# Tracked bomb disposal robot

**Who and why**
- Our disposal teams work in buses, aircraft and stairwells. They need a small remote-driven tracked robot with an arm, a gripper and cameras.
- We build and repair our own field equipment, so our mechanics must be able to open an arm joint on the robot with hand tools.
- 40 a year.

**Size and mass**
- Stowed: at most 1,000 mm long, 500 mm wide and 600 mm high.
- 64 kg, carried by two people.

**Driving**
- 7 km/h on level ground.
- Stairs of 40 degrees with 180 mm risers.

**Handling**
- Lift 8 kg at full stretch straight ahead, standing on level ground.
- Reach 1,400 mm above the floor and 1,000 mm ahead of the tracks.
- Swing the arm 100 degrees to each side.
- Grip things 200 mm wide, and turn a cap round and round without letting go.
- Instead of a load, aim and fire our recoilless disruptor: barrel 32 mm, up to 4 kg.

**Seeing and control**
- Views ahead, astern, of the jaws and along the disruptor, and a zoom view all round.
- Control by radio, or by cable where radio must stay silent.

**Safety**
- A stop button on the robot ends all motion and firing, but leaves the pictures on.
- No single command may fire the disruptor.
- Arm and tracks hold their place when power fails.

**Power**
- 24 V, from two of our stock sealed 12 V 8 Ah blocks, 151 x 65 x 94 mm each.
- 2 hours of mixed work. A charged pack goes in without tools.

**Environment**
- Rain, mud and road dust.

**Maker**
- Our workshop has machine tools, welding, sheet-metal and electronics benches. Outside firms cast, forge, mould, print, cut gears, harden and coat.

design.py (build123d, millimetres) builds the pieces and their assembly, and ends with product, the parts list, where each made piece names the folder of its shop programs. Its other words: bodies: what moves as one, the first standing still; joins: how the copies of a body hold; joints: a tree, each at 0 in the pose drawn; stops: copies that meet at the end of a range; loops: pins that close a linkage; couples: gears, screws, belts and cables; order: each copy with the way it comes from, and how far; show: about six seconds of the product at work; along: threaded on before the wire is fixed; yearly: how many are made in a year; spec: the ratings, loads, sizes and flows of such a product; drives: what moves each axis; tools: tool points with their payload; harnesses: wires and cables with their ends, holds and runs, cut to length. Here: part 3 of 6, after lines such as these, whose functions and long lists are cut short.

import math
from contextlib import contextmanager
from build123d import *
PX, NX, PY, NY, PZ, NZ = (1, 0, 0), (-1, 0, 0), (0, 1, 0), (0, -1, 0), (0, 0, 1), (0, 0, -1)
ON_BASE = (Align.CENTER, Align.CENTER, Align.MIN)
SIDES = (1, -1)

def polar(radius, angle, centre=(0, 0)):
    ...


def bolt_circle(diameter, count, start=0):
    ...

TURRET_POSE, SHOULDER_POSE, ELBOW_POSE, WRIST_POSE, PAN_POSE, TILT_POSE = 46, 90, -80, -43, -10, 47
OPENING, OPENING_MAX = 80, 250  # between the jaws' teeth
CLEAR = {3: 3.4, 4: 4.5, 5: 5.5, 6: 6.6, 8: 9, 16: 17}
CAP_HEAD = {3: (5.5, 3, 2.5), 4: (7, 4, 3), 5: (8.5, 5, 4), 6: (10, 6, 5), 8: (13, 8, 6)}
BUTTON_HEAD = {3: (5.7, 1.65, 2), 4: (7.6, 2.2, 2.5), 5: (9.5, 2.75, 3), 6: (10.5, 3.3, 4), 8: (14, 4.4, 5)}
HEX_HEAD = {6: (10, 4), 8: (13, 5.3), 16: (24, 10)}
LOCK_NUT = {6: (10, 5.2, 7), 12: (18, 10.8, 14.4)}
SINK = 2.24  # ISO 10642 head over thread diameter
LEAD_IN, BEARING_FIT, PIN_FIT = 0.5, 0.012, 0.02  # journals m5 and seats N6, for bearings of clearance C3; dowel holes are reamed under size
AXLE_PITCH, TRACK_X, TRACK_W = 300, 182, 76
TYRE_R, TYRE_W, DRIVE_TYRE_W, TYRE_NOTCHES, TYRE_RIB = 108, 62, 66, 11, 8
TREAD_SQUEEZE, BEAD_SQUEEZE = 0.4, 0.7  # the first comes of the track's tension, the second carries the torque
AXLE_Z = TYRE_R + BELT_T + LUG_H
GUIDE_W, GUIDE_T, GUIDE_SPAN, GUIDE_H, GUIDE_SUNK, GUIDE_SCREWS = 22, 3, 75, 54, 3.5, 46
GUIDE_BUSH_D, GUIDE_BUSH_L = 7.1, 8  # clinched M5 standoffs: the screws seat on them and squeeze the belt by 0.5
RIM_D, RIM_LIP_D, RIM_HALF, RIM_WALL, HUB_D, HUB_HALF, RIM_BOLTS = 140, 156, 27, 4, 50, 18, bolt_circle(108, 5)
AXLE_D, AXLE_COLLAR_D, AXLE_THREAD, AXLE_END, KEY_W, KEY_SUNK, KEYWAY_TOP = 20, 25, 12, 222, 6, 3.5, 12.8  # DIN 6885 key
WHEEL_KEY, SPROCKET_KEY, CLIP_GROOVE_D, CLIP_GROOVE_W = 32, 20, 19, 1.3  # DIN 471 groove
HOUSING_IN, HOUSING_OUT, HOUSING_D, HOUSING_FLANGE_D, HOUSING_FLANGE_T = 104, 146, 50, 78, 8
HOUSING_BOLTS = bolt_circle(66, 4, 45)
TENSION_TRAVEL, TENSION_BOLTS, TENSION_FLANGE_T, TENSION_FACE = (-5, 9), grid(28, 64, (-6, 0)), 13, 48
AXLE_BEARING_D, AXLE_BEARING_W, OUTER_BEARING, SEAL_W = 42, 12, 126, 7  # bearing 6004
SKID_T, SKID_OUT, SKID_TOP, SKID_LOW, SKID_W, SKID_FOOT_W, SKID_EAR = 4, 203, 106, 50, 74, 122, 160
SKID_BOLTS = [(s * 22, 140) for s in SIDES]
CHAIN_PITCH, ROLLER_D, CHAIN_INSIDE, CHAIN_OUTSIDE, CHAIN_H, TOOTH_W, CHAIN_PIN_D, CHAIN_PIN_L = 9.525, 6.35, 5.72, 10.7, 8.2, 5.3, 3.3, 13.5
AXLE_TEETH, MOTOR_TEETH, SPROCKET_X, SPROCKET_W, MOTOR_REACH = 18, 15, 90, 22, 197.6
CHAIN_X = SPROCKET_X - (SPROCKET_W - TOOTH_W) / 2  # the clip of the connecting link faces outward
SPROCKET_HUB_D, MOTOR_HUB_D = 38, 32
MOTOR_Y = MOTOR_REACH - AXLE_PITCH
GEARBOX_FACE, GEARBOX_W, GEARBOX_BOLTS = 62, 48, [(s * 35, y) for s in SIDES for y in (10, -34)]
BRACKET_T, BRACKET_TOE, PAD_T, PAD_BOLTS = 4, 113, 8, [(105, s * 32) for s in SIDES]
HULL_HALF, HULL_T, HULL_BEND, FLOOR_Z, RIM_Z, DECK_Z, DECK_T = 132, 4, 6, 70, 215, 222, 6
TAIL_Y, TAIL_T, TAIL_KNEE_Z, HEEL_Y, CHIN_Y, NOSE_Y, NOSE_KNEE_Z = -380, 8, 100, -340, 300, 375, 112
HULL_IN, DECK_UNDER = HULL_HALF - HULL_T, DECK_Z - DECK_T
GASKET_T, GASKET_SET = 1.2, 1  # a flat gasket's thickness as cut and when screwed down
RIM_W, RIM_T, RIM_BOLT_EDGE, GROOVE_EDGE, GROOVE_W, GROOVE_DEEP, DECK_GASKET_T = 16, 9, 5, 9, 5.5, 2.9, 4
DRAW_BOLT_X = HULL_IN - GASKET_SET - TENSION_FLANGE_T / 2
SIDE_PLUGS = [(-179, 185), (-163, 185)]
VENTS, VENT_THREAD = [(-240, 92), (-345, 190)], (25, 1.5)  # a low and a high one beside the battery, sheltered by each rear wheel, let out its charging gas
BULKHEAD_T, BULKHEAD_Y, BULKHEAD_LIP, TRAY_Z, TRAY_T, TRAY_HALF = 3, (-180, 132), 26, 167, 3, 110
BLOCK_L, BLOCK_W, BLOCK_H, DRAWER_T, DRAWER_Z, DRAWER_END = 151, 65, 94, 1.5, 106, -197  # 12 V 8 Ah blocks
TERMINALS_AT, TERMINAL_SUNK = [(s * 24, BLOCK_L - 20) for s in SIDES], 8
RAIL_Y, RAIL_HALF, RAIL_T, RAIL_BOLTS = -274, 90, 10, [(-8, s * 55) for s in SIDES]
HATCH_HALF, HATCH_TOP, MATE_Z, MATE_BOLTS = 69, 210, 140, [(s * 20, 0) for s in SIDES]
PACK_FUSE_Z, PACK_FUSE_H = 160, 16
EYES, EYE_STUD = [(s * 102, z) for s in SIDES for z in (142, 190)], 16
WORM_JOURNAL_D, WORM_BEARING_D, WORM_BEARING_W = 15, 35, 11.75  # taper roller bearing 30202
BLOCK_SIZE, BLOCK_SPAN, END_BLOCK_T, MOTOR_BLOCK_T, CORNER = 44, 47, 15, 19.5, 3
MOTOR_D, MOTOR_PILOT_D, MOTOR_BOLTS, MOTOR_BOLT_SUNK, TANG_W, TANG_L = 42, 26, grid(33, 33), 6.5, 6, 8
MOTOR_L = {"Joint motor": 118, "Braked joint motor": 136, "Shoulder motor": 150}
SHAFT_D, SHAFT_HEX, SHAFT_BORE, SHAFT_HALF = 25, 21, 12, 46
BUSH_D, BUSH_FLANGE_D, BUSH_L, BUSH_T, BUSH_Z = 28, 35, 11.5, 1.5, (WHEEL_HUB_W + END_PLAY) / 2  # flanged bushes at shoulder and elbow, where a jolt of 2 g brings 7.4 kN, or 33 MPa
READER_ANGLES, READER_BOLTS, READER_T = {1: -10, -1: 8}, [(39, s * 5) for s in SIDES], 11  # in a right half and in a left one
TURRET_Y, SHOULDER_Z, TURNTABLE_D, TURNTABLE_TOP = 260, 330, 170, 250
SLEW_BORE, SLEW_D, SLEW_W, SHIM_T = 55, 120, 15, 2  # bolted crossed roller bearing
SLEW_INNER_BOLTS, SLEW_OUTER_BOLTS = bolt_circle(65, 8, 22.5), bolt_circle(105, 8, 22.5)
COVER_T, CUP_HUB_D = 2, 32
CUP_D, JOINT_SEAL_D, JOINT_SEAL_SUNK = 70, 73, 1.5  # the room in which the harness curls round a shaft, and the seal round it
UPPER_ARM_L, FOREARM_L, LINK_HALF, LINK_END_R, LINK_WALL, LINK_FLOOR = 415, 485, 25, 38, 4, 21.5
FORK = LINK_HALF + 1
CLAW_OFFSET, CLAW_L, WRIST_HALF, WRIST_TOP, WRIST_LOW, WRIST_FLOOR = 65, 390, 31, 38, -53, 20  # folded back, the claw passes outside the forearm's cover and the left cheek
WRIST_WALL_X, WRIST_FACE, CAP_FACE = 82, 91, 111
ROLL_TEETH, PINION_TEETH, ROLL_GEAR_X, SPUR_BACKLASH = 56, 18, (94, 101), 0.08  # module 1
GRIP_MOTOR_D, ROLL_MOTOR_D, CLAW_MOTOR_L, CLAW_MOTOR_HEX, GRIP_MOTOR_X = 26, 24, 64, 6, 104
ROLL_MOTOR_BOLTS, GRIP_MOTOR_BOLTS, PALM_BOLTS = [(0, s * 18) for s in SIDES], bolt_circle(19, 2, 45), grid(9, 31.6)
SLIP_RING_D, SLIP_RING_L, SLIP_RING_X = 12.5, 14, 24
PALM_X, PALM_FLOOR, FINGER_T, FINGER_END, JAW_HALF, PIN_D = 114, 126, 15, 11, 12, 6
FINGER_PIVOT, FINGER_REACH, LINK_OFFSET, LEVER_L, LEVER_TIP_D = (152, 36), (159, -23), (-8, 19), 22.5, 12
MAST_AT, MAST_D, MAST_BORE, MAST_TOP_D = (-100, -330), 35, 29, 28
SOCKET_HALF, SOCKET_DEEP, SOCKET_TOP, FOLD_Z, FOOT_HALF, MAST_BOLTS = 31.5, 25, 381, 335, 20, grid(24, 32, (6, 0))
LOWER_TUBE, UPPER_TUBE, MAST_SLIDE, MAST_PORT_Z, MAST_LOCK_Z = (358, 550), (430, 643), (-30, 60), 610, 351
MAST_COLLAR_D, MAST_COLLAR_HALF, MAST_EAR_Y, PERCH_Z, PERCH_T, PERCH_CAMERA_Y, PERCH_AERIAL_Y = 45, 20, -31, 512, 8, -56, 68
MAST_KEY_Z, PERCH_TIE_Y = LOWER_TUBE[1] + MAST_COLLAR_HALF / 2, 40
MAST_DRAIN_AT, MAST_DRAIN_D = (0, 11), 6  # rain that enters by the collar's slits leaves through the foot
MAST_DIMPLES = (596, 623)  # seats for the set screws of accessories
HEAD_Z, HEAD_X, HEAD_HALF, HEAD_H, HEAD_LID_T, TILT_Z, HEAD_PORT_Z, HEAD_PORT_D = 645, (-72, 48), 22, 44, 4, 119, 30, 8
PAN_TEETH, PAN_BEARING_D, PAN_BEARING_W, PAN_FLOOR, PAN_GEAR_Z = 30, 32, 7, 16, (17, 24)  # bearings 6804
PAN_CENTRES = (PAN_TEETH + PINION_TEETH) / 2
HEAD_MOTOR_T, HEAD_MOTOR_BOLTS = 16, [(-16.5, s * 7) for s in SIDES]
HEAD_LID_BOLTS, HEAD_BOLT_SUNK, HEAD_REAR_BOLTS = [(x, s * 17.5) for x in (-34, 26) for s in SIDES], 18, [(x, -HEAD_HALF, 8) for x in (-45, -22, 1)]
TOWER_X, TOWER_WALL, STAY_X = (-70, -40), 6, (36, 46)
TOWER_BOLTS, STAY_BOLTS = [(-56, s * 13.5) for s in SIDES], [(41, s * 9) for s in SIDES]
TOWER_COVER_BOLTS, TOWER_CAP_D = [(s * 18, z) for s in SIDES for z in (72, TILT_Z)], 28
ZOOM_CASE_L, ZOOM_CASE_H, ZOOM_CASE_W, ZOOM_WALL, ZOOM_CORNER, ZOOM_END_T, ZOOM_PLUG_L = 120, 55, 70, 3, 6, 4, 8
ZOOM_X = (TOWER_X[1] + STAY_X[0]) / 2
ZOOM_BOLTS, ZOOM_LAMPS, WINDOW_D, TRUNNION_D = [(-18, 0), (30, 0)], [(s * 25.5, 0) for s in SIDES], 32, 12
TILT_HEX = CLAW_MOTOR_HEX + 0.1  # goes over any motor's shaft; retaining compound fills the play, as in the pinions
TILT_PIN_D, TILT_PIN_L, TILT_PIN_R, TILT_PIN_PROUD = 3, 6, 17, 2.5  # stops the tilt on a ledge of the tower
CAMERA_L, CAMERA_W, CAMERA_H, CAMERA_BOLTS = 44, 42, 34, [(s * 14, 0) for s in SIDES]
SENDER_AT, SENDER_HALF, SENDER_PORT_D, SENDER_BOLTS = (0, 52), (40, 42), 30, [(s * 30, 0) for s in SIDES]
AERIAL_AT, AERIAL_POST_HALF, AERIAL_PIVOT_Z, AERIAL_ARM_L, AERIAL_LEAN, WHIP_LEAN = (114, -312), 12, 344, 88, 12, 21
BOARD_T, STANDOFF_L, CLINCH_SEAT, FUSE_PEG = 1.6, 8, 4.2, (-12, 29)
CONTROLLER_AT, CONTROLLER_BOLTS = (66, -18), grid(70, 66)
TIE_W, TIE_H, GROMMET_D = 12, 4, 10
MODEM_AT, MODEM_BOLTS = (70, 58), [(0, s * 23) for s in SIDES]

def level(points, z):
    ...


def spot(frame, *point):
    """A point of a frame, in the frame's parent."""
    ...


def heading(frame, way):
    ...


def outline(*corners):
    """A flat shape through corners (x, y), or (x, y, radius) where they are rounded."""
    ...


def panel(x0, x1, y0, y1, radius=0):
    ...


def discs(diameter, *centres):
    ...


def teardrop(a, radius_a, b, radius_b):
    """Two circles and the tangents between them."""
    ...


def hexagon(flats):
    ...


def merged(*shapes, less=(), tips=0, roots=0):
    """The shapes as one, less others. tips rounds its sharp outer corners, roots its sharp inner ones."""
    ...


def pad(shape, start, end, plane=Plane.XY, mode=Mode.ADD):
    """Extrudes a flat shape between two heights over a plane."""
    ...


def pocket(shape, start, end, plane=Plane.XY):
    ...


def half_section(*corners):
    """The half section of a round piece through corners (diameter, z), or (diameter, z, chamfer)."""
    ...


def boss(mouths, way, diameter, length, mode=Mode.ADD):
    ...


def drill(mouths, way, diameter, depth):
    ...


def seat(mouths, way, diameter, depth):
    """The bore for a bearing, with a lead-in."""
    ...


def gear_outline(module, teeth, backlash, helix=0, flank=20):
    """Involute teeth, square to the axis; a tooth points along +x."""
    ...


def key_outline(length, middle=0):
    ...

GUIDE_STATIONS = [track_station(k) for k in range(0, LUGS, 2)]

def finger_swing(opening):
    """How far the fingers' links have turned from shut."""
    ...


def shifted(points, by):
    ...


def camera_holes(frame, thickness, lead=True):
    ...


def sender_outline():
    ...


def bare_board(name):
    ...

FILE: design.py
def make_power_board():
    with BuildPart() as board:
        add(bare_board("Power board"))
        drill([(*FUSE_PEG, 0)], PZ, 2.4, BOARD_T)
    return board.part


# ================================================================ Mast
def make_mast_socket():
    """The mast's foot is screwed to its rear wall by the plumb knob, and lies on the slot's floor when folded."""
    with BuildPart() as socket:
        pad(panel(-SOCKET_HALF, SOCKET_HALF, DECK_Z, SOCKET_TOP, 3), -SOCKET_DEEP, SOCKET_DEEP + 3, Plane.XZ)
        left, right, floor, relief = -FOOT_HALF, FOOT_HALF + 0.2, FOLD_Z - FOOT_HALF, 11
        pocket(merged(panel(left, right, floor, SOCKET_TOP), discs(relief, (left + relief / 2, floor), (right - relief / 2, floor))), -SOCKET_DEEP, FOOT_HALF, Plane.XZ)
        pocket(panel(-21, 21, DECK_Z + 18, FOLD_Z - FOOT_HALF - 10, 8), -SOCKET_DEEP, SOCKET_DEEP + 3, Plane.XZ)
        drill([(-SOCKET_HALF, 0, FOLD_Z)], PX, 8.2, SOCKET_HALF)
        drill([(SOCKET_HALF, 0, FOLD_Z)], NX, 10.1, SOCKET_HALF)
        drill([(0, -SOCKET_DEEP - 3, MAST_LOCK_Z)], PY, CLEAR[8], SOCKET_DEEP)
        drill(level(MAST_BOLTS, DECK_Z), PZ, 6, 14)
    return socket.part


def make_mast_foot():
    with BuildPart() as foot:
        pad(merged(discs(2 * FOOT_HALF, (0, FOLD_Z)), panel(-FOOT_HALF, FOOT_HALF, FOLD_Z, SOCKET_TOP)), -FOOT_HALF, FOOT_HALF, Plane.YZ)
        drill([(0, 0, SOCKET_TOP)], NZ, MAST_D + 0.1, SOCKET_TOP - LOWER_TUBE[0])
        for s in SIDES:
            drill([(s * FOOT_HALF, 0, FOLD_Z)], (-s, 0, 0), 8, 17)
        drill([(0, -FOOT_HALF, MAST_LOCK_Z)], PY, 8, 17)
        drill([(*MAST_DRAIN_AT, LOWER_TUBE[0])], NZ, MAST_DRAIN_D, LOWER_TUBE[0] - FOLD_Z + FOOT_HALF)
    return foot.part


def make_lower_mast_tube():
    with BuildPart() as tube:
        pad(merged(discs(MAST_D), less=[discs(MAST_BORE)]), *LOWER_TUBE)
    return tube.part


def make_upper_mast_tube():
    low, high = [MAST_KEY_Z - travel for travel in MAST_SLIDE[::-1]]
    with BuildPart() as tube:
        pad(merged(discs(MAST_TOP_D), less=[discs(AXLE_D)]), *UPPER_TUBE)
        pocket(teardrop((0, low + 0.1), 2.6, (0, high - 0.1), 2.6), MAST_TOP_D / 2 - 2.5, MAST_TOP_D, Plane.YZ)  # the stop screw runs in it
        drill([(0, MAST_TOP_D / 2, MAST_PORT_Z)], NY, GROMMET_D, 8)
        drill([(-MAST_TOP_D / 2, 0, UPPER_TUBE[1] - 10)], PX, 5, 6)
        drill([(0, -MAST_TOP_D / 2, z) for z in MAST_DIMPLES], PY, 6, 2)
    return tube.part

def make_mast_collar():
    half = MAST_COLLAR_HALF
    with BuildPart() as collar:
        pad(merged(discs(MAST_COLLAR_D), panel(-11, 11, MAST_EAR_Y - 8, 0, 3), roots=5.5), -half, half)
        drill([(0, 0, -half)], PZ, MAST_D, half)
        drill([(0, 0, 0)], PZ, MAST_TOP_D + 0.05, half)
        pocket(panel(-1, 1, MAST_EAR_Y - 8, 0), -half, half)
        pocket(panel(-MAST_COLLAR_D, MAST_COLLAR_D, MAST_EAR_Y - 8, 0), -1, 1)  # lets each clamp close by itself
        drill([(-11, MAST_EAR_Y, s * half / 2) for s in SIDES], PX, CLEAR[6], 11)
        drill([(0, MAST_EAR_Y, s * half / 2) for s in SIDES], PX, 6, 11)
        drill([(MAST_COLLAR_D / 2, 0, half / 2)], NX, 5, 10)
    return collar.part


def make_mast_perch():
    """Carries the rear camera under its rear tongue and the video aerial on its front one."""
    with BuildPart() as perch:
        pad(merged(discs(50), panel(-15, 15, PERCH_CAMERA_Y - 21, 0, 4), teardrop((0, 0), 12, (0, PERCH_AERIAL_Y), 12), roots=6), 0, PERCH_T)
        drill([(0, 0, 0)], PZ, MAST_D + 0.2, PERCH_T)
        drill([(0, PERCH_AERIAL_Y, 0)], PZ, 12, PERCH_T)
        drill([(-25, 0, PERCH_T / 2)], PX, 5, 9)
        camera_holes(Pos(0, PERCH_CAMERA_Y) * Rot(0, 0, 90), PERCH_T)
    return perch.part


# ================================================================ Camera head
def make_pan_spigot():
    g0, g1 = PAN_GEAR_Z
    with BuildPart() as spigot:
        revolve(half_section((SLIP_RING_D + 0.1, -22, 1), (AXLE_D - 0.2, -22, 1), (AXLE_D - 0.2, -CLIP_GROOVE_W), (CLIP_GROOVE_D, -CLIP_GROOVE_W), (CLIP_GROOVE_D, 0), (AXLE_D + BEARING_FIT, 0),
                             (AXLE_D + BEARING_FIT, 2 * PAN_BEARING_W), (23, 2 * PAN_BEARING_W), (23, g1), (SLIP_RING_D + 0.1, g1)), Axis.Z)
        pad(merged(gear_outline(1, PAN_TEETH, SPUR_BACKLASH), less=[discs(AXLE_D)]), g0, g1)
    return spigot.part


def make_pan_housing():
    (x0, x1), ledge = HEAD_X, PAN_GEAR_Z[1] + 1
    with BuildPart() as housing:
        pad(panel(x0, x1, -HEAD_HALF, HEAD_HALF, 4), 0, HEAD_H)
        lugs = [discs(7.5, *HEAD_LID_BOLTS)]
        pocket(merged(panel(x0 + 3, x1 - 2.5, 3 - HEAD_HALF, HEAD_HALF - 3, 4), less=lugs, tips=3.2), ledge, HEAD_H)
        pocket(merged(teardrop((-PAN_CENTRES, 0), 11.5, (0, 0), 18.8), panel(0, 42, -13, 13, 5)), PAN_FLOOR, ledge)
        seat([(0, 0, 0)], PZ, PAN_BEARING_D, 2 * PAN_BEARING_W)
        drill([(0, 0, 0)], PZ, PAN_BEARING_D - 3, PAN_FLOOR)
        drill([(-PAN_CENTRES, 0, PAN_FLOOR)], NZ, 9, 5)
        drill([(x1, 0, HEAD_PORT_Z)], NX, HEAD_PORT_D, 4)
        drill(level(shifted(HEAD_MOTOR_BOLTS, (-PAN_CENTRES, 0)), ledge), NZ, 3, 7)
        drill(level(HEAD_LID_BOLTS, 0), PZ, CLEAR[3], HEAD_H)
        drill(level(HEAD_LID_BOLTS, 0), PZ, 6, HEAD_BOLT_SUNK)
        drill(HEAD_REAR_BOLTS, PY, 3, 5.5)
    return housing.part


def make_pan_lid():
    with BuildPart() as lid:
        pad(panel(*HEAD_X, -HEAD_HALF, HEAD_HALF, 4), 0, HEAD_LID_T)
        drill(level(HEAD_LID_BOLTS, 0), PZ, 3, HEAD_LID_T)
        drill(level(TOWER_BOLTS + STAY_BOLTS, 0), PZ, CLEAR[4], HEAD_LID_T)
        drill([(-62, 0, 0)], PZ, 9, HEAD_LID_T)
    return lid.part


def upright_outline(half):
    return merged(discs(2 * half, (0, TILT_Z)), panel(-half, half, HEAD_H + HEAD_LID_T, TILT_Z))


def make_tilt_tower():
    (x0, x1), foot = TOWER_X, HEAD_H + HEAD_LID_T
    with BuildPart() as tower:
        pad(upright_outline(HEAD_HALF), x0, x1, Plane.YZ)
        pad(merged(discs(20, (0, TILT_Z)), panel(-20, 20, TILT_Z - 11, TILT_Z - TILT_PIN_D / 2), roots=3.2), x1, x1 + 2.7, Plane.YZ)
        pocket(panel(-14, 14, foot + 12, TILT_Z + 12, 5), x0, x1 - TOWER_WALL, Plane.YZ)
        drill([(x1 - TOWER_WALL, 0, TILT_Z)], PX, 9, 9)
        drill([(x1, y, TILT_Z + z) for z, y in HEAD_MOTOR_BOLTS], NX, 3, TOWER_WALL)
        drill([(x0, y, z) for y, z in TOWER_COVER_BOLTS], PX, 3, 8)
        drill(level(TOWER_BOLTS, foot), PZ, 4, 10)
        drill([(-62, 0, foot)], PZ, 9, 12)
    return tower.part


def make_tower_cover():
    with BuildPart() as cover:
        pad(upright_outline(HEAD_HALF), 0, COVER_T)
        drill(level(TOWER_COVER_BOLTS, 0), PZ, CLEAR[3], COVER_T)
        drill([(0, TILT_Z, 0)], PZ, 3, COVER_T)
    return cover.part


def make_tower_cap():
    with BuildPart() as cap:
        pad(discs(TOWER_CAP_D), 0, COVER_T)
        drill([(0, 0, 0)], PZ, CLEAR[3], COVER_T)
    return cap.part


def make_tilt_stay():
    with BuildPart() as stay:
        pad(upright_outline(16), *STAY_X, Plane.YZ)
        drill([(STAY_X[0], 0, TILT_Z)], PX, TRUNNION_D, STAY_X[1] - STAY_X[0])
        drill(level(STAY_BOLTS, HEAD_H + HEAD_LID_T), PZ, 4, 10)
    return stay.part


def make_tilt_trunnion():
    wall = ZOOM_X + ZOOM_CASE_W / 2
    with BuildPart() as trunnion:
        revolve(half_section((HEAD_PORT_D, wall - 4, LEAD_IN), (TRUNNION_D - 0.06, wall - 4, LEAD_IN), (TRUNNION_D - 0.06, wall + 0.2), (18, wall + 0.2), (18, STAY_X[0]),
                             (TRUNNION_D + 0.04, STAY_X[0]), (TRUNNION_D + 0.04, STAY_X[1], LEAD_IN), (HEAD_PORT_D, STAY_X[1], 1)), Axis.Z)
    return trunnion.part


def zoom_section(inset):
    return panel(inset - ZOOM_CASE_W / 2, ZOOM_CASE_W / 2 - inset, inset - ZOOM_CASE_H / 2, ZOOM_CASE_H / 2 - inset, ZOOM_CORNER - inset)


def make_zoom_case():
    """A length of box tube. z is the line of sight, x the tilt axis toward the tower."""
    half, w, h = ZOOM_CASE_L / 2, ZOOM_CASE_W / 2, ZOOM_CASE_H / 2
    with BuildPart() as case:
        pad(merged(zoom_section(0), less=[zoom_section(ZOOM_WALL)]), -half, half)
        pocket(hexagon(TILT_HEX), w - ZOOM_WALL, w, Plane.YZ)
        drill([(-w, 0, 0)], PX, TRUNNION_D, ZOOM_WALL)
        drill([(w, TILT_PIN_R, 0)], NX, TILT_PIN_D - PIN_FIT, ZOOM_WALL)
        for s in SIDES:
            drill([(0, s * h, end * (half - ZOOM_PLUG_L / 2)) for end in SIDES], (0, -s, 0), CLEAR[3], ZOOM_WALL)
        drill([(x, -h, z) for z, x in ZOOM_BOLTS], PY, CLEAR[3], ZOOM_WALL)
    return case.part


def make_zoom_back():
    with BuildPart() as cap:
        pad(zoom_section(0), 0, ZOOM_END_T)
        chamfer(cap.faces().sort_by(Axis.Z)[-1].edges(), 1.5)
        pad(zoom_section(ZOOM_WALL + 0.2), -ZOOM_PLUG_L, 0)
        for s in SIDES:
            drill([(0, s * (ZOOM_CASE_H / 2 - ZOOM_WALL), -ZOOM_PLUG_L / 2)], (0, -s, 0), 3, 7)
        drill([(0, 0, 0)], NZ, WINDOW_D - 3, ZOOM_PLUG_L)
    return cap.part


def make_zoom_bezel():
    with BuildPart() as bezel:
        add(make_zoom_back())
        drill([(0, 0, 0)], PZ, WINDOW_D - 3, ZOOM_END_T)
        drill([(0, 0, ZOOM_END_T)], NZ, WINDOW_D + 0.2, 3)
        drill(level(ZOOM_LAMPS, ZOOM_END_T), NZ, 9.1, ZOOM_END_T + ZOOM_PLUG_L)
    return bezel.part


# ================================================================ Bought parts
def tyre_casing(half, *tread):
    """tread: the corners (radius, z) from the side wall to the middle."""
    lip, bore = RIM_HALF - RIM_WALL + BEAD_SQUEEZE, RIM_D / 2 - BEAD_SQUEEZE
    side = [(bore, lip), (RIM_LIP_D / 2 + 0.2, lip), (RIM_LIP_D / 2 + 0.2, RIM_HALF), (RIM_LIP_D / 2 + 7, half, 8), *tread]
    with BuildPart() as tyre:
        revolve(Plane.XZ * outline((bore - 0.4, 0), *side, *[(c[0], -c[1], *c[2:]) for c in side[::-1]]), Axis.Z)
    return tyre.part


def make_tyre():
    half, crown = TYRE_W / 2, TYRE_R + TREAD_SQUEEZE
    grooves = [(crown - depth, k * TYRE_RIB + z) for k in (1.5, 0.5) for depth, z in ((0, 1), (2, 0.6), (2, -0.6), (0, -1))]
    return tyre_casing(half, (TYRE_R - 17, half), (TYRE_R - 16, half - 1), (crown, half - 1, 15), *grooves)


def make_notched_tyre():
    half = DRIVE_TYRE_W / 2
    notch = outline((TYRE_R - 9, -12), (TYRE_R + 1, -15), (TYRE_R + 1, 15), (TYRE_R - 9, 12))
    with BuildPart() as tyre:
        add(tyre_casing(half, (TYRE_R + TREAD_SQUEEZE, half, 2)))
        for s in SIDES:
            pocket(merged(*[Rot(0, 0, 360 * k / TYRE_NOTCHES) * notch for k in range(TYRE_NOTCHES)]), s * 8, s * half)
    return tyre.part


def pitch_radius(teeth):
    return CHAIN_PITCH / 2 / math.sin(math.pi / teeth)


def sprocket(teeth, hub):
    """A tooth gap and the keyway point along +x; the set screw stands on +y."""
    r, half = pitch_radius(teeth), SPROCKET_W / 2
    gap = teardrop((r, 0), ROLLER_D / 2 + 0.05, (r + 4, 0), ROLLER_D / 2 + 2)
    with BuildPart() as wheel:
        pad(discs(hub), -half, half)
        pad(merged(discs(2 * r + 4), less=[Rot(0, 0, 360 * k / teeth) * gap for k in range(teeth)]), -half, TOOTH_W - half)
        pocket(merged(discs(AXLE_D), panel(0, KEYWAY_TOP, -KEY_W / 2, KEY_W / 2)), -half, half)
        drill([(0, 0, 0)], PY, 5, hub / 2)
    return wheel.part


def make_axle_sprocket():
    return sprocket(AXLE_TEETH, SPROCKET_HUB_D)


def make_motor_sprocket():
    return sprocket(MOTOR_TEETH, MOTOR_HUB_D)


def chain_pins(teeth, reach):
    """The pins of a chain, clockwise from the top of the rear axle's sprocket round another sprocket ahead."""
    rear, front = pitch_radius(AXLE_TEETH), pitch_radius(teeth)
    lean = math.degrees(math.asin((rear - front) / reach))
    rear_wrap, front_wrap = AXLE_TEETH * (0.5 + lean / 180), teeth * (0.5 - lean / 180)
    links = round(2 * reach / CHAIN_PITCH + rear_wrap + front_wrap)
    run, pins = (links - rear_wrap - front_wrap) / 2, []
    for k in range(links):
        s = (k - lean * AXLE_TEETH / 360) % links
        if s < run:
            pins.append(polar(s * CHAIN_PITCH, -lean, polar(rear, 90 - lean)))
        elif s < run + front_wrap:
            pins.append(polar(front, 90 - lean - (s - run) * 360 / teeth, (reach, 0)))
        elif s < 2 * run + front_wrap:
            pins.append(polar((s - run - front_wrap) * CHAIN_PITCH, 180 + lean, polar(front, lean - 90, (reach, 0))))
        else:
            pins.append(polar(rear, lean - 90 - (s - 2 * run - front_wrap) * 360 / AXLE_TEETH))
    return pins


def make_motor_chain():
    outer, inner = [teardrop((0, 0), pitch_radius(AXLE_TEETH) + s * CHAIN_H / 2, (MOTOR_REACH, 0), pitch_radius(MOTOR_TEETH) + s * CHAIN_H / 2) for s in SIDES]
    pins = chain_pins(MOTOR_TEETH, MOTOR_REACH)
    with BuildPart() as loop:
        pad(discs(ROLLER_D, *pins), -CHAIN_INSIDE / 2, CHAIN_INSIDE / 2)
        for s in SIDES:
            pad(merged(outer, less=[inner]), s * CHAIN_INSIDE / 2, s * CHAIN_OUTSIDE / 2)
        pad(discs(CHAIN_PIN_D, *pins), -CHAIN_PIN_L / 2, CHAIN_PIN_L / 2)
    return loop.part


def traction_motor(side):
    """Right-angle gearbox, motor and brake in a row along +x; the shaft leaves the face z = 0."""
    axis = (-18, -side * GEARBOX_W / 2)
    with BuildPart() as motor:
        pad(panel(-44, 46, -50, 29, 10), 0, -side * GEARBOX_W)
        boss([(0, 0, 0)], (0, 0, side), 36, 3)
        boss([(46, *axis)], PX, 70, 128)
        boss([(174, *axis)], PX, 58, 28)
        drill(level(GEARBOX_BOLTS, 0), (0, 0, -side), 6, 12)
        drill([(0, 0, side * 3)], (0, 0, -side), AXLE_D + 0.2, 33)
    return motor.part


def make_right_traction_motor():
    return traction_motor(1)


def make_left_traction_motor():
    return traction_motor(-1)


def make_traction_shaft():
    end = SPROCKET_X + SPROCKET_W / 2 + 1
    with BuildPart() as shaft:
        revolve(half_section((0, GEARBOX_FACE - 30), (AXLE_D, GEARBOX_FACE - 30), (AXLE_D, end, 1), (0, end)), Axis.Z)
        pocket(key_outline(SPROCKET_KEY, SPROCKET_X), AXLE_D / 2 - KEY_SUNK, AXLE_D, Plane.YZ)
    return shaft.part


def make_key(length):
    with BuildPart() as key:
        pad(key_outline(length), 0, KEY_W, Plane.YZ)
    return key.part


def make_circlip():
    with BuildPart() as clip:
        ears = [(s * 3.8, -11.5) for s in SIDES]
        pad(merged(discs(23.2, (0, 0.5)), discs(4.4, *ears), less=[discs(CLIP_GROOVE_D), discs(2, *ears), panel(-1.8, 1.8, -15, 0)]), 0, 1.2)
    return clip.part


def make_axle_seal():
    with BuildPart() as seal:
        revolve(half_section((AXLE_BEARING_D, 0), (AXLE_BEARING_D, SEAL_W), (28, SEAL_W), (AXLE_COLLAR_D - 0.3, 2), (27, 0.8), (31, 5), (38, 5), (38, 0)), Axis.Z)
    return seal.part


def make_joint_seal():
    """Its back lies on z = 0; the lip is drawn 0.2 into the link that it wipes."""
    lip = JOINT_SEAL_SUNK + FORK - LINK_HALF + 0.2
    with BuildPart() as seal:
        revolve(half_section((CUP_D, 0), (JOINT_SEAL_D, 0), (JOINT_SEAL_D, 1), (CUP_D + 1.4, 1), (CUP_D + 2.4, lip), (CUP_D + 1.4, lip), (CUP_D, 1)), Axis.Z)
    return seal.part


def make_battery_block():
    with BuildPart() as block:
        pad(panel(-BLOCK_W / 2, BLOCK_W / 2, 0, BLOCK_L, 3), 0, BLOCK_H)
        for x, y in TERMINALS_AT:  # each M5 screw stands off by the thickness of a ring lug
            pocket(panel(x - 9, x + 9, y - 9, BLOCK_L), BLOCK_H - TERMINAL_SUNK - 3, BLOCK_H)
            pad(discs(11, (x, y)), BLOCK_H - TERMINAL_SUNK - 3, BLOCK_H - TERMINAL_SUNK)
            add(Pos(x, y, BLOCK_H - TERMINAL_SUNK + 1.2) * make_button_screw(5, 8))
    return block.part


def make_drawer_connector():
    """Either half of the blind-mating pair; the faces meet at z = 8.5. The cones of each find the holes of the other, and the inserts float in their flanges."""
    with BuildPart() as half:
        pad(panel(-25, 25, -10, 10, 3), 0, 3)
        pad(panel(-13.5, 13.5, -7.5, 7.5, 2), -4, 8.5)
        with Locations(*[(s * 10, 4, 8.5) for s in SIDES]):
            Cone(2.2, 0.6, 7, align=ON_BASE)
        drill([(s * 10, -4, 8.5) for s in SIDES], NZ, 4.6, 8)
        drill(level(MATE_BOLTS, 0), PZ, CLEAR[3], 3)
    return half.part


def make_guide_screw():
    with BuildPart() as screw:
        add(make_button_screw(5, GUIDE_BUSH_L))
        pad(discs(11.8), 0, 1)
    return screw.part


def make_clinch_nut():
    with BuildPart() as nut:
        revolve(half_section((3, -0.9), (CLINCH_SEAT, -0.9), (CLINCH_SEAT, 0), (6.3, 0), (6.3, 1.5), (3, 1.5)), Axis.Z)
    return nut.part


def make_pack_fuse():
    """Its back lies on y = 0, its cap looks down and its leads leave the top."""
    with BuildPart() as holder:
        pad(panel(-15, 15, 0, 24, 3), 6, PACK_FUSE_H)
        pad(panel(-13, 13, 6, 20, 3), 0, 6)
    return holder.part


def make_eye_screw():
    with BuildPart() as eye:
        revolve(half_section((0, -EYE_STUD), (6, -EYE_STUD, 0.6), (6, 0), (14, 0), (12, 5), (0, 5)), Axis.Z)
        with Locations(Location((0, 0, 15), (90, 0, 0))):
            Torus(10.5, 3)
    return eye.part


def planetary_motor(length):
    """The flange lies on z = 0 and the shaft points to +z."""
    with BuildPart() as motor:
        pad(panel(-MOTOR_D / 2, MOTOR_D / 2, -MOTOR_D / 2, MOTOR_D / 2, 3), -9, 0)
        revolve(half_section((0, -length), (MOTOR_D - 2, -length, 1), (MOTOR_D - 2, -62), (MOTOR_D - 0.2, -62), (MOTOR_D - 0.2, -1), (MOTOR_PILOT_D - 0.05, -1), (MOTOR_PILOT_D - 0.05, 2), (0, 2)), Axis.Z)
        drill(level(MOTOR_BOLTS, 0), NZ, 4, 9)
        drill([(0, 0, 2)], NZ, 12.2, 14)
    return motor.part


def make_joint_motor():
    return planetary_motor(MOTOR_L["Joint motor"])


def make_braked_joint_motor():
    return planetary_motor(MOTOR_L["Braked joint motor"])


def make_shoulder_motor():
    return planetary_motor(MOTOR_L["Shoulder motor"])


def tang_shaft(diameter, start, shoulder, tang, length):
    with BuildPart() as shaft:
        revolve(half_section((0, start), (diameter, start), (diameter, shoulder + length, LEAD_IN), (0, shoulder + length)), Axis.Z)
        for s in SIDES:
            pocket(panel(-diameter, diameter, s * tang / 2, s * diameter), shoulder, shoulder + length)
    return shaft.part


def make_joint_motor_shaft():
    return tang_shaft(12, -12, MOTOR_BLOCK_T - WORM_BEARING_W - 0.5, TANG_W, TANG_L)


def make_grip_motor_shaft():
    return tang_shaft(8, -8, 2.5, 4, 6)


def make_grip_motor():
    with BuildPart() as motor:
        revolve(half_section((0, -CLAW_MOTOR_L), (GRIP_MOTOR_D - 1, -CLAW_MOTOR_L, 1), (GRIP_MOTOR_D - 1, -32), (GRIP_MOTOR_D, -32), (GRIP_MOTOR_D, 0, LEAD_IN), (8.2, 0), (8.2, -8), (0, -8)), Axis.Z)
        drill(level(GRIP_MOTOR_BOLTS, 0), NZ, 3, 6)
    return motor.part


def make_roll_motor():
    with BuildPart() as motor:
        revolve(half_section((0, -CLAW_MOTOR_L), (ROLL_MOTOR_D - 1, -CLAW_MOTOR_L, 1), (ROLL_MOTOR_D - 1, -32), (ROLL_MOTOR_D, -32), (ROLL_MOTOR_D, 2), (0, 2)), Axis.Z)
        pad(teardrop(ROLL_MOTOR_BOLTS[0], 4, ROLL_MOTOR_BOLTS[1], 4), 0, 2)
        drill(level(ROLL_MOTOR_BOLTS, 0), PZ, CLEAR[3], 2)
        drill([(0, 0, 2)], NZ, 8.2, 10)
    return motor.part


def hexagon_shaft(start, shoulder, end):
    with BuildPart() as shaft:
        pad(discs(8), start, shoulder)
        pad(hexagon(CLAW_MOTOR_HEX - 0.04), shoulder, end)
    return shaft.part


def make_roll_motor_shaft():
    return hexagon_shaft(-8, ROLL_GEAR_X[0] - WRIST_FACE, ROLL_GEAR_X[1] - WRIST_FACE)


def make_slew_bearing_outer_ring():
    with BuildPart() as ring:
        revolve(half_section((85.2, 0), (SLEW_D, 0, 0.6), (SLEW_D, SLEW_W, 0.6), (85.2, SLEW_W)), Axis.Z)
        drill(level(SLEW_OUTER_BOLTS, 0), PZ, CLEAR[5], SLEW_W)
        drill(level(SLEW_OUTER_BOLTS, 0), PZ, 9.5, 5.4)
    return ring.part


def make_slew_bearing_inner_ring():
    with BuildPart() as ring:
        revolve(half_section((SLEW_BORE, 0, 0.6), (85, 0), (85, SLEW_W), (SLEW_BORE, SLEW_W, 0.6)), Axis.Z)
        drill(level(SLEW_INNER_BOLTS, 0), PZ, 5, SLEW_W)
    return ring.part


def make_encoder_reader():
    with BuildPart() as reader:
        pad(merged(panel(24, 44, -9, 9, 2), less=[discs(53.5)]), 0, READER_T)
        drill(level(READER_BOLTS, 0), PZ, CLEAR[3], READER_T)
    return reader.part


def make_slip_ring():
    with BuildPart() as case:
        revolve(half_section((0, -SLIP_RING_L), (SLIP_RING_D, -SLIP_RING_L, LEAD_IN), (SLIP_RING_D, 0), (6.2, 0), (6.2, -3.9), (9.2, -3.9), (9.2, -10), (0, -10)), Axis.Z)
    return case.part


def make_slip_ring_rotor():
    with BuildPart() as rotor:
        pad(discs(9), -10, -4)
        pad(discs(6), -4, 2)
    return rotor.part


def make_turret_lamp():
    with BuildPart() as lamp:
        revolve(half_section((0, -13), (16, -13, 0.8), (16, 0), (22, 0), (22, 5, 1), (16, 5), (15, 4), (0, 4.8)), Axis.Z)
    return lamp.part


def make_aiming_laser():
    with BuildPart() as laser:
        revolve(half_section((0, -6), (12, -6, LEAD_IN), (12, 0), (16, 0), (16, 5), (10, 9), (10, 26), (19, 34), (19, 58), (15, 60), (15, 112), (19, 114), (19, 158, 1), (9, 158), (9, 155), (0, 155)), Axis.Z)
    return laser.part


def make_arm_plug():
    """M12 cable plug; its nut starts at z = 0."""
    with BuildPart() as plug:
        revolve(half_section((12, 0), (17, 0, LEAD_IN), (17, 14), (15, 15), (15, 40), (9, 52), (0, 52), (0, 8), (12, 8)), Axis.Z)
    return plug.part


def make_ring(bore, outside, width):
    with BuildPart() as ring:
        pad(merged(discs(outside), less=[discs(bore)]), 0, width)
    return ring.part


def make_disc(diameter, thickness):
    with BuildPart() as disc:
        pad(discs(diameter), 0, thickness)
    return disc.part


def make_inner_ring(bore, outside, width):
    return make_ring(bore, bore + 0.32 * (outside - bore), width)


def make_outer_ring(bore, outside, width):
    return make_ring(bore + 0.32 * (outside - bore) + 0.2, outside, width)


def make_cap_screw(d, length):
    head, height, key = CAP_HEAD[d]
    with BuildPart() as screw:
        revolve(half_section((0, -length), (d, -length, 0.12 * d), (d, 0), (head, 0), (head, height, 0.1 * d), (0, height)), Axis.Z)
        pocket(hexagon(key), 0.45 * height, height)
    return screw.part


def make_button_screw(d, length):
    head, height, key = BUTTON_HEAD[d]
    with BuildPart() as screw:
        with BuildSketch(Plane.XZ):
            with BuildLine():
                Polyline((0.62 * key, height), (0, height), (0, -length), (0.38 * d, -length), (d / 2, 0.12 * d - length), (d / 2, 0), (head / 2, 0), (head / 2, 0.15 * height))
                RadiusArc((head / 2, 0.15 * height), (0.62 * key, height), -0.65 * head)
            make_face()
        revolve(axis=Axis.Z)
        pocket(hexagon(key), 0.4 * height, height)
    return screw.part


def make_sunk_screw(d, length):
    with BuildPart() as screw:
        revolve(half_section((0, -length), (d, -length, 0.1 * d), (d, (1 - SINK) * d / 2), (SINK * d, 0), (0, 0)), Axis.Z)
        pocket(hexagon(BUTTON_HEAD[d][2]), -0.44 * d, 0)
    return screw.part


def make_set_screw(d, length):
    with BuildPart() as screw:
        revolve(half_section((0, -length), (d, -length, 0.12 * d), (d, 0), (0, 0)), Axis.Z)
        pocket(hexagon(d / 2), -d / 2, 0)
    return screw.part


def make_hex_bolt(d, length):
    flats, height = HEX_HEAD[d]
    with BuildPart() as bolt:
        pad(hexagon(flats), 0, height)
        revolve(half_section((0, 0), (1.2 * flats, 0), (1.2 * flats, height, 0.12 * flats), (0, height)), Axis.Z, mode=Mode.INTERSECT)
        revolve(half_section((0, -length), (d, -length, 0.6), (d, 0), (0, 0)), Axis.Z)
    return bolt.part


def make_lock_nut(d):
    flats, height, over = LOCK_NUT[d]
    with BuildPart() as nut:
        pad(hexagon(flats), 0, height)
        revolve(half_section((0, height), (0.94 * flats, height), (0.8 * flats, over), (0, over)), Axis.Z)
        drill([(0, 0, 0)], PZ, d, over)
    return nut.part


def make_socket_nut():
    with BuildPart() as nut:
        pad(merged(hexagon(15), less=[discs(12)]), 0, 3)
    return nut.part


def make_dowel_pin(d, length=2 * JAW_HALF):
    with BuildPart() as pin:
        revolve(half_section((0, 0), (d, 0, 0.1 * d), (d, length, 0.1 * d), (0, length)), Axis.Z)
    return pin.part


def make_mast_pivot():
    with BuildPart() as screw:
        revolve(half_section((0, -13), (8, -13, 0.8), (8, 0), (10, 0), (10, 12), (16, 12), (16, 19, 0.8), (0, 19)), Axis.Z)
        pocket(hexagon(5), 15, 19)
    return screw.part


def make_wing_screw():
    with BuildPart() as screw:
        revolve(half_section((0, -20), (5, -20, 0.6), (5, 0), (10, 0), (8, 6), (0, 6)), Axis.Z)
        for s in SIDES:
            pad(teardrop((s * 3, 3), 2, (s * 8.5, 8), 4), -1, 1, Plane.XZ)
    return screw.part


def make_star_knob(across, d, stud):
    height = 0.65 * across
    with BuildPart() as knob:
        revolve(half_section((0, -stud), (d, -stud, 0.6), (d, 0), (d + 6, 0), (d + 7, height / 2), (across, 0.62 * height), (across, height, 2), (0, height)), Axis.Z)
        drill(level(bolt_circle(1.2 * across, 5), 0), PZ, 0.55 * across, height)
    return knob.part


def make_cable_gland(cable):
    """With its seal drawn tight on the cable."""
    with BuildPart() as gland:
        revolve(half_section((0, -8), (12, -8), (12, 5.5), (16, 5.5), (16, 17), (12, 21), (0, 21)), Axis.Z)
        pad(hexagon(15), 0, 3.5)
        drill([(0, 0, -8)], PZ, 7.5, 17)
        drill([(0, 0, -8)], PZ, cable, 29)
        drill([(0, 0, 21)], NZ, 6, 6)
    return gland.part


def make_panel_socket():
    with BuildPart() as socket:
        revolve(half_section((0, -8), (12, -8), (12, 13, LEAD_IN), (9, 13), (9, 7), (0, 7)), Axis.Z)
        pad(hexagon(16), 0, 4)
    return socket.part


def make_tie_mount():
    with BuildPart() as mount:
        pad(panel(-TIE_W / 2, TIE_W / 2, -TIE_W / 2, TIE_W / 2, 1.5), 0, 1.5)
        pad(panel(-3.5, 3.5, -2.5, 2.5), 1.5, TIE_H)
        pocket(panel(-1.6, 1.6, -2.5, 2.5), 1.5, TIE_H - 1.1)
    return mount.part


def make_grommet(hole=GROMMET_D, bore=4):
    with BuildPart() as grommet:
        revolve(half_section((bore, -4), (hole, -4), (hole, 0), (hole + 4, 0), (hole + 3, 2), (bore, 2)), Axis.Z)
    return grommet.part


def make_breather():
    with BuildPart() as vent:
        revolve(half_section((0, -7), (12, -7), (12, 2), (15, 2), (15, 7, 1.5), (0, 7)), Axis.Z)
        pad(hexagon(16), 0, 3)
    return vent.part


def make_battery_vent():
    thread = VENT_THREAD[0]
    with BuildPart() as vent:
        revolve(half_section((0, -8), (thread, -8), (thread, 2), (29, 2), (29, 9, 1.5), (0, 9)), Axis.Z)
        pad(hexagon(30), 0, 4)
        drill([(0, 0, -8)], PZ, 19, 11)
    return vent.part


def make_joint_bush():
    with BuildPart() as bush:
        revolve(half_section((SHAFT_D, 0, 1), (BUSH_FLANGE_D, 0), (BUSH_FLANGE_D, BUSH_T), (BUSH_D + 0.05, BUSH_T), (BUSH_D + 0.05, BUSH_L, LEAD_IN), (SHAFT_D, BUSH_L)), Axis.Z)
    return bush.part


def make_buffer(diameter, height):
    with BuildPart() as buffer:
        revolve(half_section((0, 0), (diameter, 0), (diameter - 2, height, 1), (0, height)), Axis.Z)
    return buffer.part


def make_socket_cap():
    with BuildPart() as cap:
        revolve(half_section((12, 0), (16, 0, LEAD_IN), (16, 11, 1), (0, 11), (0, 8), (12, 8)), Axis.Z)
    return cap.part


def panel_switch(*top):
    with BuildPart() as switch:
        revolve(half_section((0, -24), (15, -24), (15, -9), (16, -9), (16, 0), (20, 0), *top), Axis.Z)
    return switch.part


def make_stop_button():
    return panel_switch((20, 5), (14, 5), (14, 10), (30, 12), (30, 18, 2), (0, 20))


def make_power_switch():
    return panel_switch((20, 3, 1), (14, 3), (14, 4.5, LEAD_IN), (0, 4.5))


def make_arming_switch():
    with BuildPart() as switch:
        add(panel_switch((20, 5, 1), (0, 5)))
        pad(merged(panel(-3, 3, 4, 14), discs(16, (0, 19)), less=[discs(4, (0, 22))]), -1, 1, Plane.YZ)  # its key
    return switch.part


def make_camera():
    """Looks along +x; its screws and its lead are in the face z = 0."""
    with BuildPart() as camera:
        pad(panel(-CAMERA_W / 2, CAMERA_W / 2, 0, CAMERA_H, 6), -CAMERA_L / 2, CAMERA_L / 2, Plane.YZ)
        drill([(CAMERA_L / 2, 0, CAMERA_H / 2)], NX, 27.2, 2)
        drill([(CAMERA_L / 2, 0, CAMERA_H / 2)], NX, 11, 6)
        drill([(CAMERA_L / 2, y, CAMERA_H / 2 + z) for y, z in bolt_circle(20, 8)], NX, 4, 4)  # infrared lamps
        drill(level(CAMERA_BOLTS, 0), PZ, 3, 6)
    return camera.part


def make_zoom_camera():
    floor = ZOOM_WALL - ZOOM_CASE_H / 2
    with BuildPart() as camera:
        pad(panel(-19, 19, floor, 20, 2), -30, 40)
        pad(discs(28), 40, ZOOM_CASE_L / 2 - 1)
        drill([(x, floor, z) for z, x in ZOOM_BOLTS], PY, 3, 7)
    return camera.part


def make_head_motor():
    """The shaft leaves the face z = 0; the can points to -x."""
    with BuildPart() as motor:
        pad(panel(-21, 9, -11, 11, 3), -HEAD_MOTOR_T, 0)
        boss([(-21, 0, -HEAD_MOTOR_T / 2)], NX, 15, 18)
        drill(level(HEAD_MOTOR_BOLTS, 0), NZ, CLEAR[3], HEAD_MOTOR_T)
        drill([(0, 0, 0)], NZ, 8.2, 12)
    return motor.part


def make_head_motor_shaft():
    return hexagon_shaft(-12, 1, 12.5)


def make_whip_aerial():
    with BuildPart() as aerial:
        revolve(half_section((0, -8), (12, -8), (12, 0), (16, 0), (16, 4), (0, 4)), Axis.Z)
        boss([(0, 0, 2)], heading(Rot(0, -WHIP_LEAN, 0), PZ), 10, 146)
        fillet(aerial.faces().sort_by(Axis.Z)[-1].edges(), 3)
    return aerial.part


def make_video_aerial():
    with BuildPart() as aerial:
        revolve(half_section((0, -10), (12, -10), (12, 0), (23, 0), (22, 60, 2), (0, 60)), Axis.Z)
    return aerial.part


def make_microphone():
    with BuildPart() as microphone:
        revolve(half_section((0, -8), (12, -8), (12, 0), (20, 0), (20, 8), (14, 10), (14, 88), (7, 94), (7, 140), (17, 142, 1), (17, 166, 4), (0, 166)), Axis.Z)
    return microphone.part


def make_speaker():
    with BuildPart() as speaker:
        revolve(half_section((0, -8), (12, -8), (12, 0), (44, 0), (44, 16, 2), (36, 16), (36, 15), (0, 15)), Axis.Z)
        drill(level(bolt_circle(26, 10) + bolt_circle(12, 5), 15), NZ, 4, 2)
    return speaker.part


def make_video_sender():
    with BuildPart() as sender:
        pad(sender_outline(), 0, 52)
        chamfer(sender.faces().sort_by(Axis.Z)[-1].edges(), 3)
        drill(level(SENDER_BOLTS, 0), PZ, 4, 8)
    return sender.part


def make_traction_controller():
    with BuildPart() as controller:
        pad(panel(-40, 40, -38, 38, 3), 0, 4)
        pad(panel(-30, 30, -28, 28, 2), 4, 16)
        pad(merged(*[panel(x - 1, x + 1, -28, 28) for x in range(-12, 30, 8)]), 16, 24)  # fins
        drill(level(CONTROLLER_BOLTS, 0), PZ, CLEAR[3], 4)
    return controller.part


def make_radio_modem():
    with BuildPart() as modem:
        pad(panel(-12, 12, -28, 28, 3), 0, 4)
        pad(panel(-30, 30, -18, 18, 2), 0, 18)
        drill(level(MODEM_BOLTS, 0), PZ, CLEAR[3], 4)
    return modem.part


# ================================================================ Where each copy sits, in the order of assembly
PLACES, BODIES, JOINS, STANDARD, TIES, OPEN_STEPS = {}, {"hull": []}, [], {}, {}, [[]]
STANDARDS = {"Cap screw": "ISO4762", "Button screw": "ISO7380", "Bright screw": "ISO7380", "Sunk screw": "ISO10642", "Hex bolt": "ISO4017", "Set screw": "ISO4026"}
UPRIGHT = Plane.YZ.location  # x ahead, y up, z to the right


def facing(frame, points, way):
    """Places at points of a frame, with their z along way."""
    return [frame * Plane(origin=p, z_dir=way).location for p in points]


def place(piece, body, where):
    PLACES.setdefault(piece, []).append(where)
    BODIES.setdefault(body, []).append(f"{piece}-{len(PLACES[piece])}")
    return BODIES[body][-1]


def step(names, way=None, travel=60, **more):
    OPEN_STEPS[-1].append({"put": names, **({"from": way, "travel": travel} if way and OPEN_STEPS[-1] else {}), **more})

def put(piece, body, where, way=PZ, travel=60, join=None, **more):
    """Fits one copy. It comes from way, in its own coordinates; join is (kind, other copies ...)."""
    return put_all(piece, body, [where], way, travel, join, **more)[0]


def put_all(piece, body, places, way=PZ, travel=60, join=None, **more):
    names = [place(piece, body, where) for where in places]
    step(names, way and heading(places[0], way), travel, **more)
    JOINS.extend([name, other, join[0]] for name in names for other in (join[1:] if join else ()))
    return names


def put_unit(fixed, body, moving, moving_body, where, way=PZ, travel=60, turn=Pos()):
    """Fits the fixed and the moving part of a bought unit."""
    names = [place(fixed, body, where), place(moving, moving_body, where * turn)]
    step(names, heading(where, way), travel)
    return names


def put_bearing(kind, body, housing, shaft_body, where, way=PZ, fit="press"):
    outer, inner = put_unit(f"{kind} outer ring", body, f"{kind} inner ring", shaft_body, where, way)
    JOINS.extend([[outer, housing, fit]] if fit else [])
    return inner


def screws(kind, d, length, body, frame, points, way, **path):
    """Screws with their heads at points of a frame, looking along way. They come straight in, unless a path is given."""
    piece = f"{kind} M{d}x{length}"
    STANDARD[piece] = {"bought": f"{STANDARDS[kind]} M{d}x{length}", "finish": "blackened stainless steel" if kind == "Button screw" else "stainless steel"}
    return put_all(piece, body, facing(frame, points, way), None if path else PZ, length + 10, **path)


def tie_mount(name, body, copy, frame, at, up, along, **more):
    """A stick-on saddle for a cable tie."""
    where = frame * Plane(origin=at, x_dir=along, z_dir=up).location
    TIES[name] = put("Tie mount", body, where, travel=200, join=("glue", copy), **more), where


@contextmanager
def group(name, way, travel=150, **path):
    """What is built aside and then fitted as one."""
    OPEN_STEPS.append([])
    yield
    steps = OPEN_STEPS.pop()
    first = not OPEN_STEPS[-1]
    OPEN_STEPS[-1].append({"group": name, "steps": steps})
    step(["@" + name], None if first else way, travel, **path)


# ---- The hull is TIG-welded tight all round, and breathes through membranes beside the battery and in the switch box
WORLD, ASTERN = Pos(), Rot(90, 0, 0)  # ASTERN: x to the right, y up, z to the rear
belly = put("Hull belly", "hull", WORLD)
hull_sides = [put("Hull side", "hull", Pos(s * (HULL_IN + HULL_T / 2) - HULL_T / 2, 0, 0) * UPRIGHT, (0, 0, s), join=("weld", belly)) for s in SIDES]
rear_wall = put("Rear wall", "hull", Pos(0, TAIL_Y + TAIL_T, 0) * ASTERN, join=("weld", belly, *hull_sides))
for turn, y in zip((0, 180), BULKHEAD_Y):
    put("Motor pad", "hull", Pos(0, MOTOR_Y, FLOOR_Z + HULL_T) * Rot(0, 0, turn), travel=160, join=("weld", belly))
    put("Bulkhead", "hull", Pos(0, y, 0) * Rot(0, 0, turn), travel=160, join=("weld", belly, *hull_sides))
put_all("Rail bearer", "hull", [Pos(0, RAIL_Y + y, FLOOR_Z + HULL_T) * ASTERN for _, y in RAIL_BOLTS], PY, 160, join=("weld", belly))
put("Hull rim", "hull", Pos(0, 0, DECK_UNDER - RIM_T), join=("weld", belly, rear_wall, *hull_sides))
for side in SIDES:
    put_all("Battery vent", "hull", facing(UPRIGHT, level(VENTS, side * HULL_HALF), (0, 0, side)))
    put_all("Sealing washer", "hull", facing(UPRIGHT, level(SIDE_PLUGS, side * HULL_HALF), (0, 0, side)))
    screws("Bright screw", 6, 8, "hull", UPRIGHT, level(SIDE_PLUGS, side * (HULL_HALF + 1.6)), (0, 0, side))  # they plug the holes for accessories
SOCKET = Pos(0, BULKHEAD_Y[0], MATE_Z) * ASTERN
hull_socket = put("Drawer connector", "hull", SOCKET)
screws("Button screw", 3, 6, "hull", SOCKET, level(MATE_BOLTS, 3), PZ)

SIDE_NAME, AXLE_NAME = {1: "right", -1: "left"}, {-1: "rear", 0: "middle", 1: "front"}
SPROCKETS, TYRES, CHAINS, TRACKS, TRACTION = {}, {}, {}, {}, {}
KEY_SEAT = Pos(AXLE_D / 2 - KEY_SUNK, 0, 0)


def axle_frame(side, y, key=PZ):
    return Plane(origin=(0, y, AXLE_Z), x_dir=key, z_dir=(side, 0, 0)).location


def wheel_name(side, k):
    return f"{SIDE_NAME[side]} {AXLE_NAME[k]} wheel"


for side in SIDES:
    for k in AXLE_NAME:
        frame, wheel = axle_frame(side, k * AXLE_PITCH), wheel_name(side, k)
        ahead = axle_frame(side, k * AXLE_PITCH, PY)
        way_in = [heading(frame, (0, 0, HULL_IN - RIM_W - AXLE_END - 10)), (0, 0, 160)]
        with group(f"{wheel} bearings", None, path=way_in):  # pressed together on the bench, each ring with an anvil behind it
            with group(f"{wheel} axle", None):
                axle = put("Drive axle" if k < 0 else "Idler axle", wheel, frame)
                outer, inner = put_unit("Axle bearing outer ring", "hull", "Axle bearing inner ring", wheel, frame * Pos(0, 0, OUTER_BEARING), NZ, 70)
            housing = put("Tension housing" if k > 0 else "Axle housing", "hull", ahead if k > 0 else frame, NZ, 80, ("press", outer))
            second = put_bearing("Axle bearing", "hull", housing, wheel, frame * Pos(0, 0, HOUSING_IN), NZ)  # by a sleeve that bears on both its rings
            JOINS.extend([axle, ring, "press"] for ring in (inner, second))
            put("Circlip", wheel, frame * Pos(0, 0, HOUSING_IN - 1.2), NZ, 40)
            put("Axle seal", "hull", frame * Pos(0, 0, HOUSING_OUT - SEAL_W), join=("press", housing))
            if k > 0:
                put("Tension gasket", "hull", ahead * Pos(0, 0, HULL_IN - GASKET_SET), join=("glue", housing))
        if k > 0:
            put_all("Sealing washer", "hull", facing(ahead, level(TENSION_BOLTS, HULL_HALF), PZ))
            screws("Hex bolt", 6, 16, "hull", ahead, level(TENSION_BOLTS, HULL_HALF + 1.6), PZ)
            put_all("Sealing washer", "hull", facing(WORLD, [(side * DRAW_BOLT_X, NOSE_Y, AXLE_Z)], PY))
            screws("Hex bolt", 6, 45, "hull", WORLD, [(side * DRAW_BOLT_X, NOSE_Y + 1.6, AXLE_Z)], PY)
        else:
            screws("Button screw", 5, 12, "hull", frame, level(HOUSING_BOLTS, HULL_HALF), PZ)
        if k < 0:
            put("Sprocket key", wheel, frame * Pos(0, 0, SPROCKET_X) * KEY_SEAT, PX, 90)
            SPROCKETS[side, k] = put("Axle sprocket", wheel, frame * Pos(0, 0, SPROCKET_X), NZ, 40)
            screws("Set screw", 5, 8, wheel, frame, [(0, AXLE_D / 2 + 8, SPROCKET_X)], PY)
MOTOR_GAP = Vector(max(chain_pins(MOTOR_TEETH, MOTOR_REACH))) - Vector(MOTOR_REACH, 0)
for side in SIDES:
    hand = SIDE_NAME[side]
    case = Pos(side * GEARBOX_FACE, MOTOR_Y, AXLE_Z) * UPRIGHT
    frame, foot = axle_frame(side, MOTOR_Y, (0, MOTOR_GAP.X, MOTOR_GAP.Y)), Pos(0, MOTOR_Y, 0) * Rot(0, 0, 90 - 90 * side)
    with group(f"{hand} traction unit", (-0.03 * side, 0, 1), 160):
        TRACTION[side] = put_unit(f"{hand.title()} traction motor", "hull", f"{hand.title()} traction shaft", f"{hand} motor", case, turn=case.inverse() * frame)
        put("Motor bracket", "hull", foot * Pos(0, 0, AXLE_Z), PX)
        screws("Button screw", 6, 12, "hull", case, level(GEARBOX_BOLTS, side * BRACKET_T), (0, 0, side))
        put("Sprocket key", f"{hand} motor", frame * Pos(0, 0, SPROCKET_X) * KEY_SEAT, PX)
        SPROCKETS[side, 0] = put("Motor sprocket", f"{hand} motor", frame * Pos(0, 0, SPROCKET_X))
        screws("Set screw", 5, 6, f"{hand} motor", frame, [(0, AXLE_D / 2 + 6, SPROCKET_X)], PY)
    slots = level(PAD_BOLTS, FLOOR_Z + HULL_T + PAD_T + BRACKET_T)
    put_all("Slot washer", "hull", facing(foot, slots, PZ), travel=20)
    screws("Cap screw", 6, 12, "hull", foot * Pos(0, 0, 1.6), slots, PZ)
    CHAINS[side] = put("Motor chain", "hull", Pos(side * CHAIN_X, -AXLE_PITCH, AXLE_Z) * UPRIGHT, None, in_place="opened")
for turn in (0, 180):
    rail = Pos(0, RAIL_Y, DRAWER_Z) * Rot(0, 0, turn) * Pos(HATCH_HALF, 0)
    put("Drawer rail", "hull", rail, path=[(0, 0, 85), (0, 20, 0), (0, 0, 50)])
    screws("Cap screw", 4, 16, "hull", rail, level(RAIL_BOLTS, -RAIL_T / 2), PZ)

# ---- Skids, wheels and tracks
for side in SIDES:
    for end in SIDES:
        frame = Pos(0, end * AXLE_PITCH / 2, 0) * Rot(0, 0, 90 - 90 * side)
        with group(f"{SIDE_NAME[side]} {AXLE_NAME[end]} skid", (side, 0, 0), 100):
            skid = put("Skid", "hull", frame)
            put("Skid gusset", "hull", frame * Pos(HULL_HALF + SKID_T, 0, SKID_TOP) * ASTERN, PY, join=("weld", skid))
        screws("Bright screw", 4, 8, "hull", frame, [(HULL_HALF + SKID_T, y, z) for y, z in SKID_BOLTS], PX)
    for k in AXLE_NAME:
        frame, wheel = axle_frame(side, k * AXLE_PITCH) * Pos(0, 0, TRACK_X), wheel_name(side, k)
        put("Wheel key", wheel, frame * KEY_SEAT, PX)
        with group(wheel, (side, 0, 0), 80):
            TYRES[side, k] = put("Notched tyre" if k < 0 else "Tyre", wheel, frame * Rot(0, 0, -90 * side))
            put("Wheel half", wheel, frame, join=("press", TYRES[side, k]))
            put("Wheel hub", wheel, frame, NZ)
            put("Wheel half", wheel, frame * Rot(180, 0, 0), join=("press", TYRES[side, k]))
            screws("Hex bolt", 6, 16, wheel, frame, level(RIM_BOLTS, RIM_WALL), PZ)
            put_all("Wheel nut", wheel, facing(frame, level(RIM_BOLTS, -RIM_WALL), NZ))
        put("Axle washer", wheel, frame * Pos(0, 0, HUB_HALF))
        put("Axle nut", wheel, frame * Pos(0, 0, HUB_HALF + 6))
    loop = Pos(side * TRACK_X, 0, AXLE_Z) * UPRIGHT
    for count, station in enumerate(GUIDE_STATIONS, 1):
        frame = loop * station * Pos(0, GUIDE_SUNK, 0)
        with group(f"{SIDE_NAME[side]} guide {count}", heading(frame, PY), 60):
            guide = put("Track guide", "hull", frame)
            put_all("Guide bush", "hull", facing(frame, [(0, -GUIDE_T, s * GUIDE_SCREWS / 2) for s in SIDES], PY), NZ, join=("press", guide))
    cord = put("Track cord", "hull", loop, None, in_place="wound")
    TRACKS[side] = put("Track", "hull", loop, None, join=("overmould", cord), in_place="wound")
    heads = [(0, GUIDE_SUNK - GUIDE_T + GUIDE_BUSH_L, s * GUIDE_SCREWS / 2) for s in SIDES]
    put_all("Track washer", "hull", facing(loop * GUIDE_STATIONS[0], heads, PY))
    screws("Bright screw", 5, 10, "hull", loop * GUIDE_STATIONS[0] * Pos(0, 1, 0), heads, PY)
    for station in GUIDE_STATIONS[1:]:
        put_all("Guide screw", "hull", facing(loop * station, heads, PY), travel=20)


# ---- The arm's frames
TURRET = Pos(0, TURRET_Y, 0) * Rot(0, 0, TURRET_POSE)
SHOULDER = TURRET * Pos(0, 0, SHOULDER_Z) * UPRIGHT
UPPER = SHOULDER * Rot(0, 0, SHOULDER_POSE)
FORE = UPPER * Pos(UPPER_ARM_L, 0) * Rot(0, 0, ELBOW_POSE)
WRIST = FORE * Pos(FOREARM_L, 0) * Rot(0, 0, WRIST_POSE)
CLAW = WRIST * Pos(0, 0, -CLAW_OFFSET)
ROLL = CLAW * UPRIGHT
CASE = Pos(0, TURRET_Y, DECK_UNDER - LINK_HALF) * Rot(0, 0, -90)
SPINDLE = TURRET * Pos(0, 0, DECK_UNDER - LINK_HALF)
SPINDLE_FOOT = SPINDLE * Pos(0, 0, -LINK_HALF) * Rot(180, 0, 0)
BOX = FORE * Pos(0, 0, LINK_HALF)
HUB_CAP = BOX * Pos(FOREARM_L, 0)
POSTS = {s: SHOULDER * Rot(0, 90 - 90 * s, 0) * Pos(0, 0, FORK) for s in SIDES}
FINGERS = {"upper": CLAW, "lower": CLAW * Rot(180, 0, 0)}
SWING = Rot(0, 0, finger_swing(OPENING))
JAW_PIN = spot(Pos(*FINGER_PIVOT) * SWING, *FINGER_REACH)[:2]
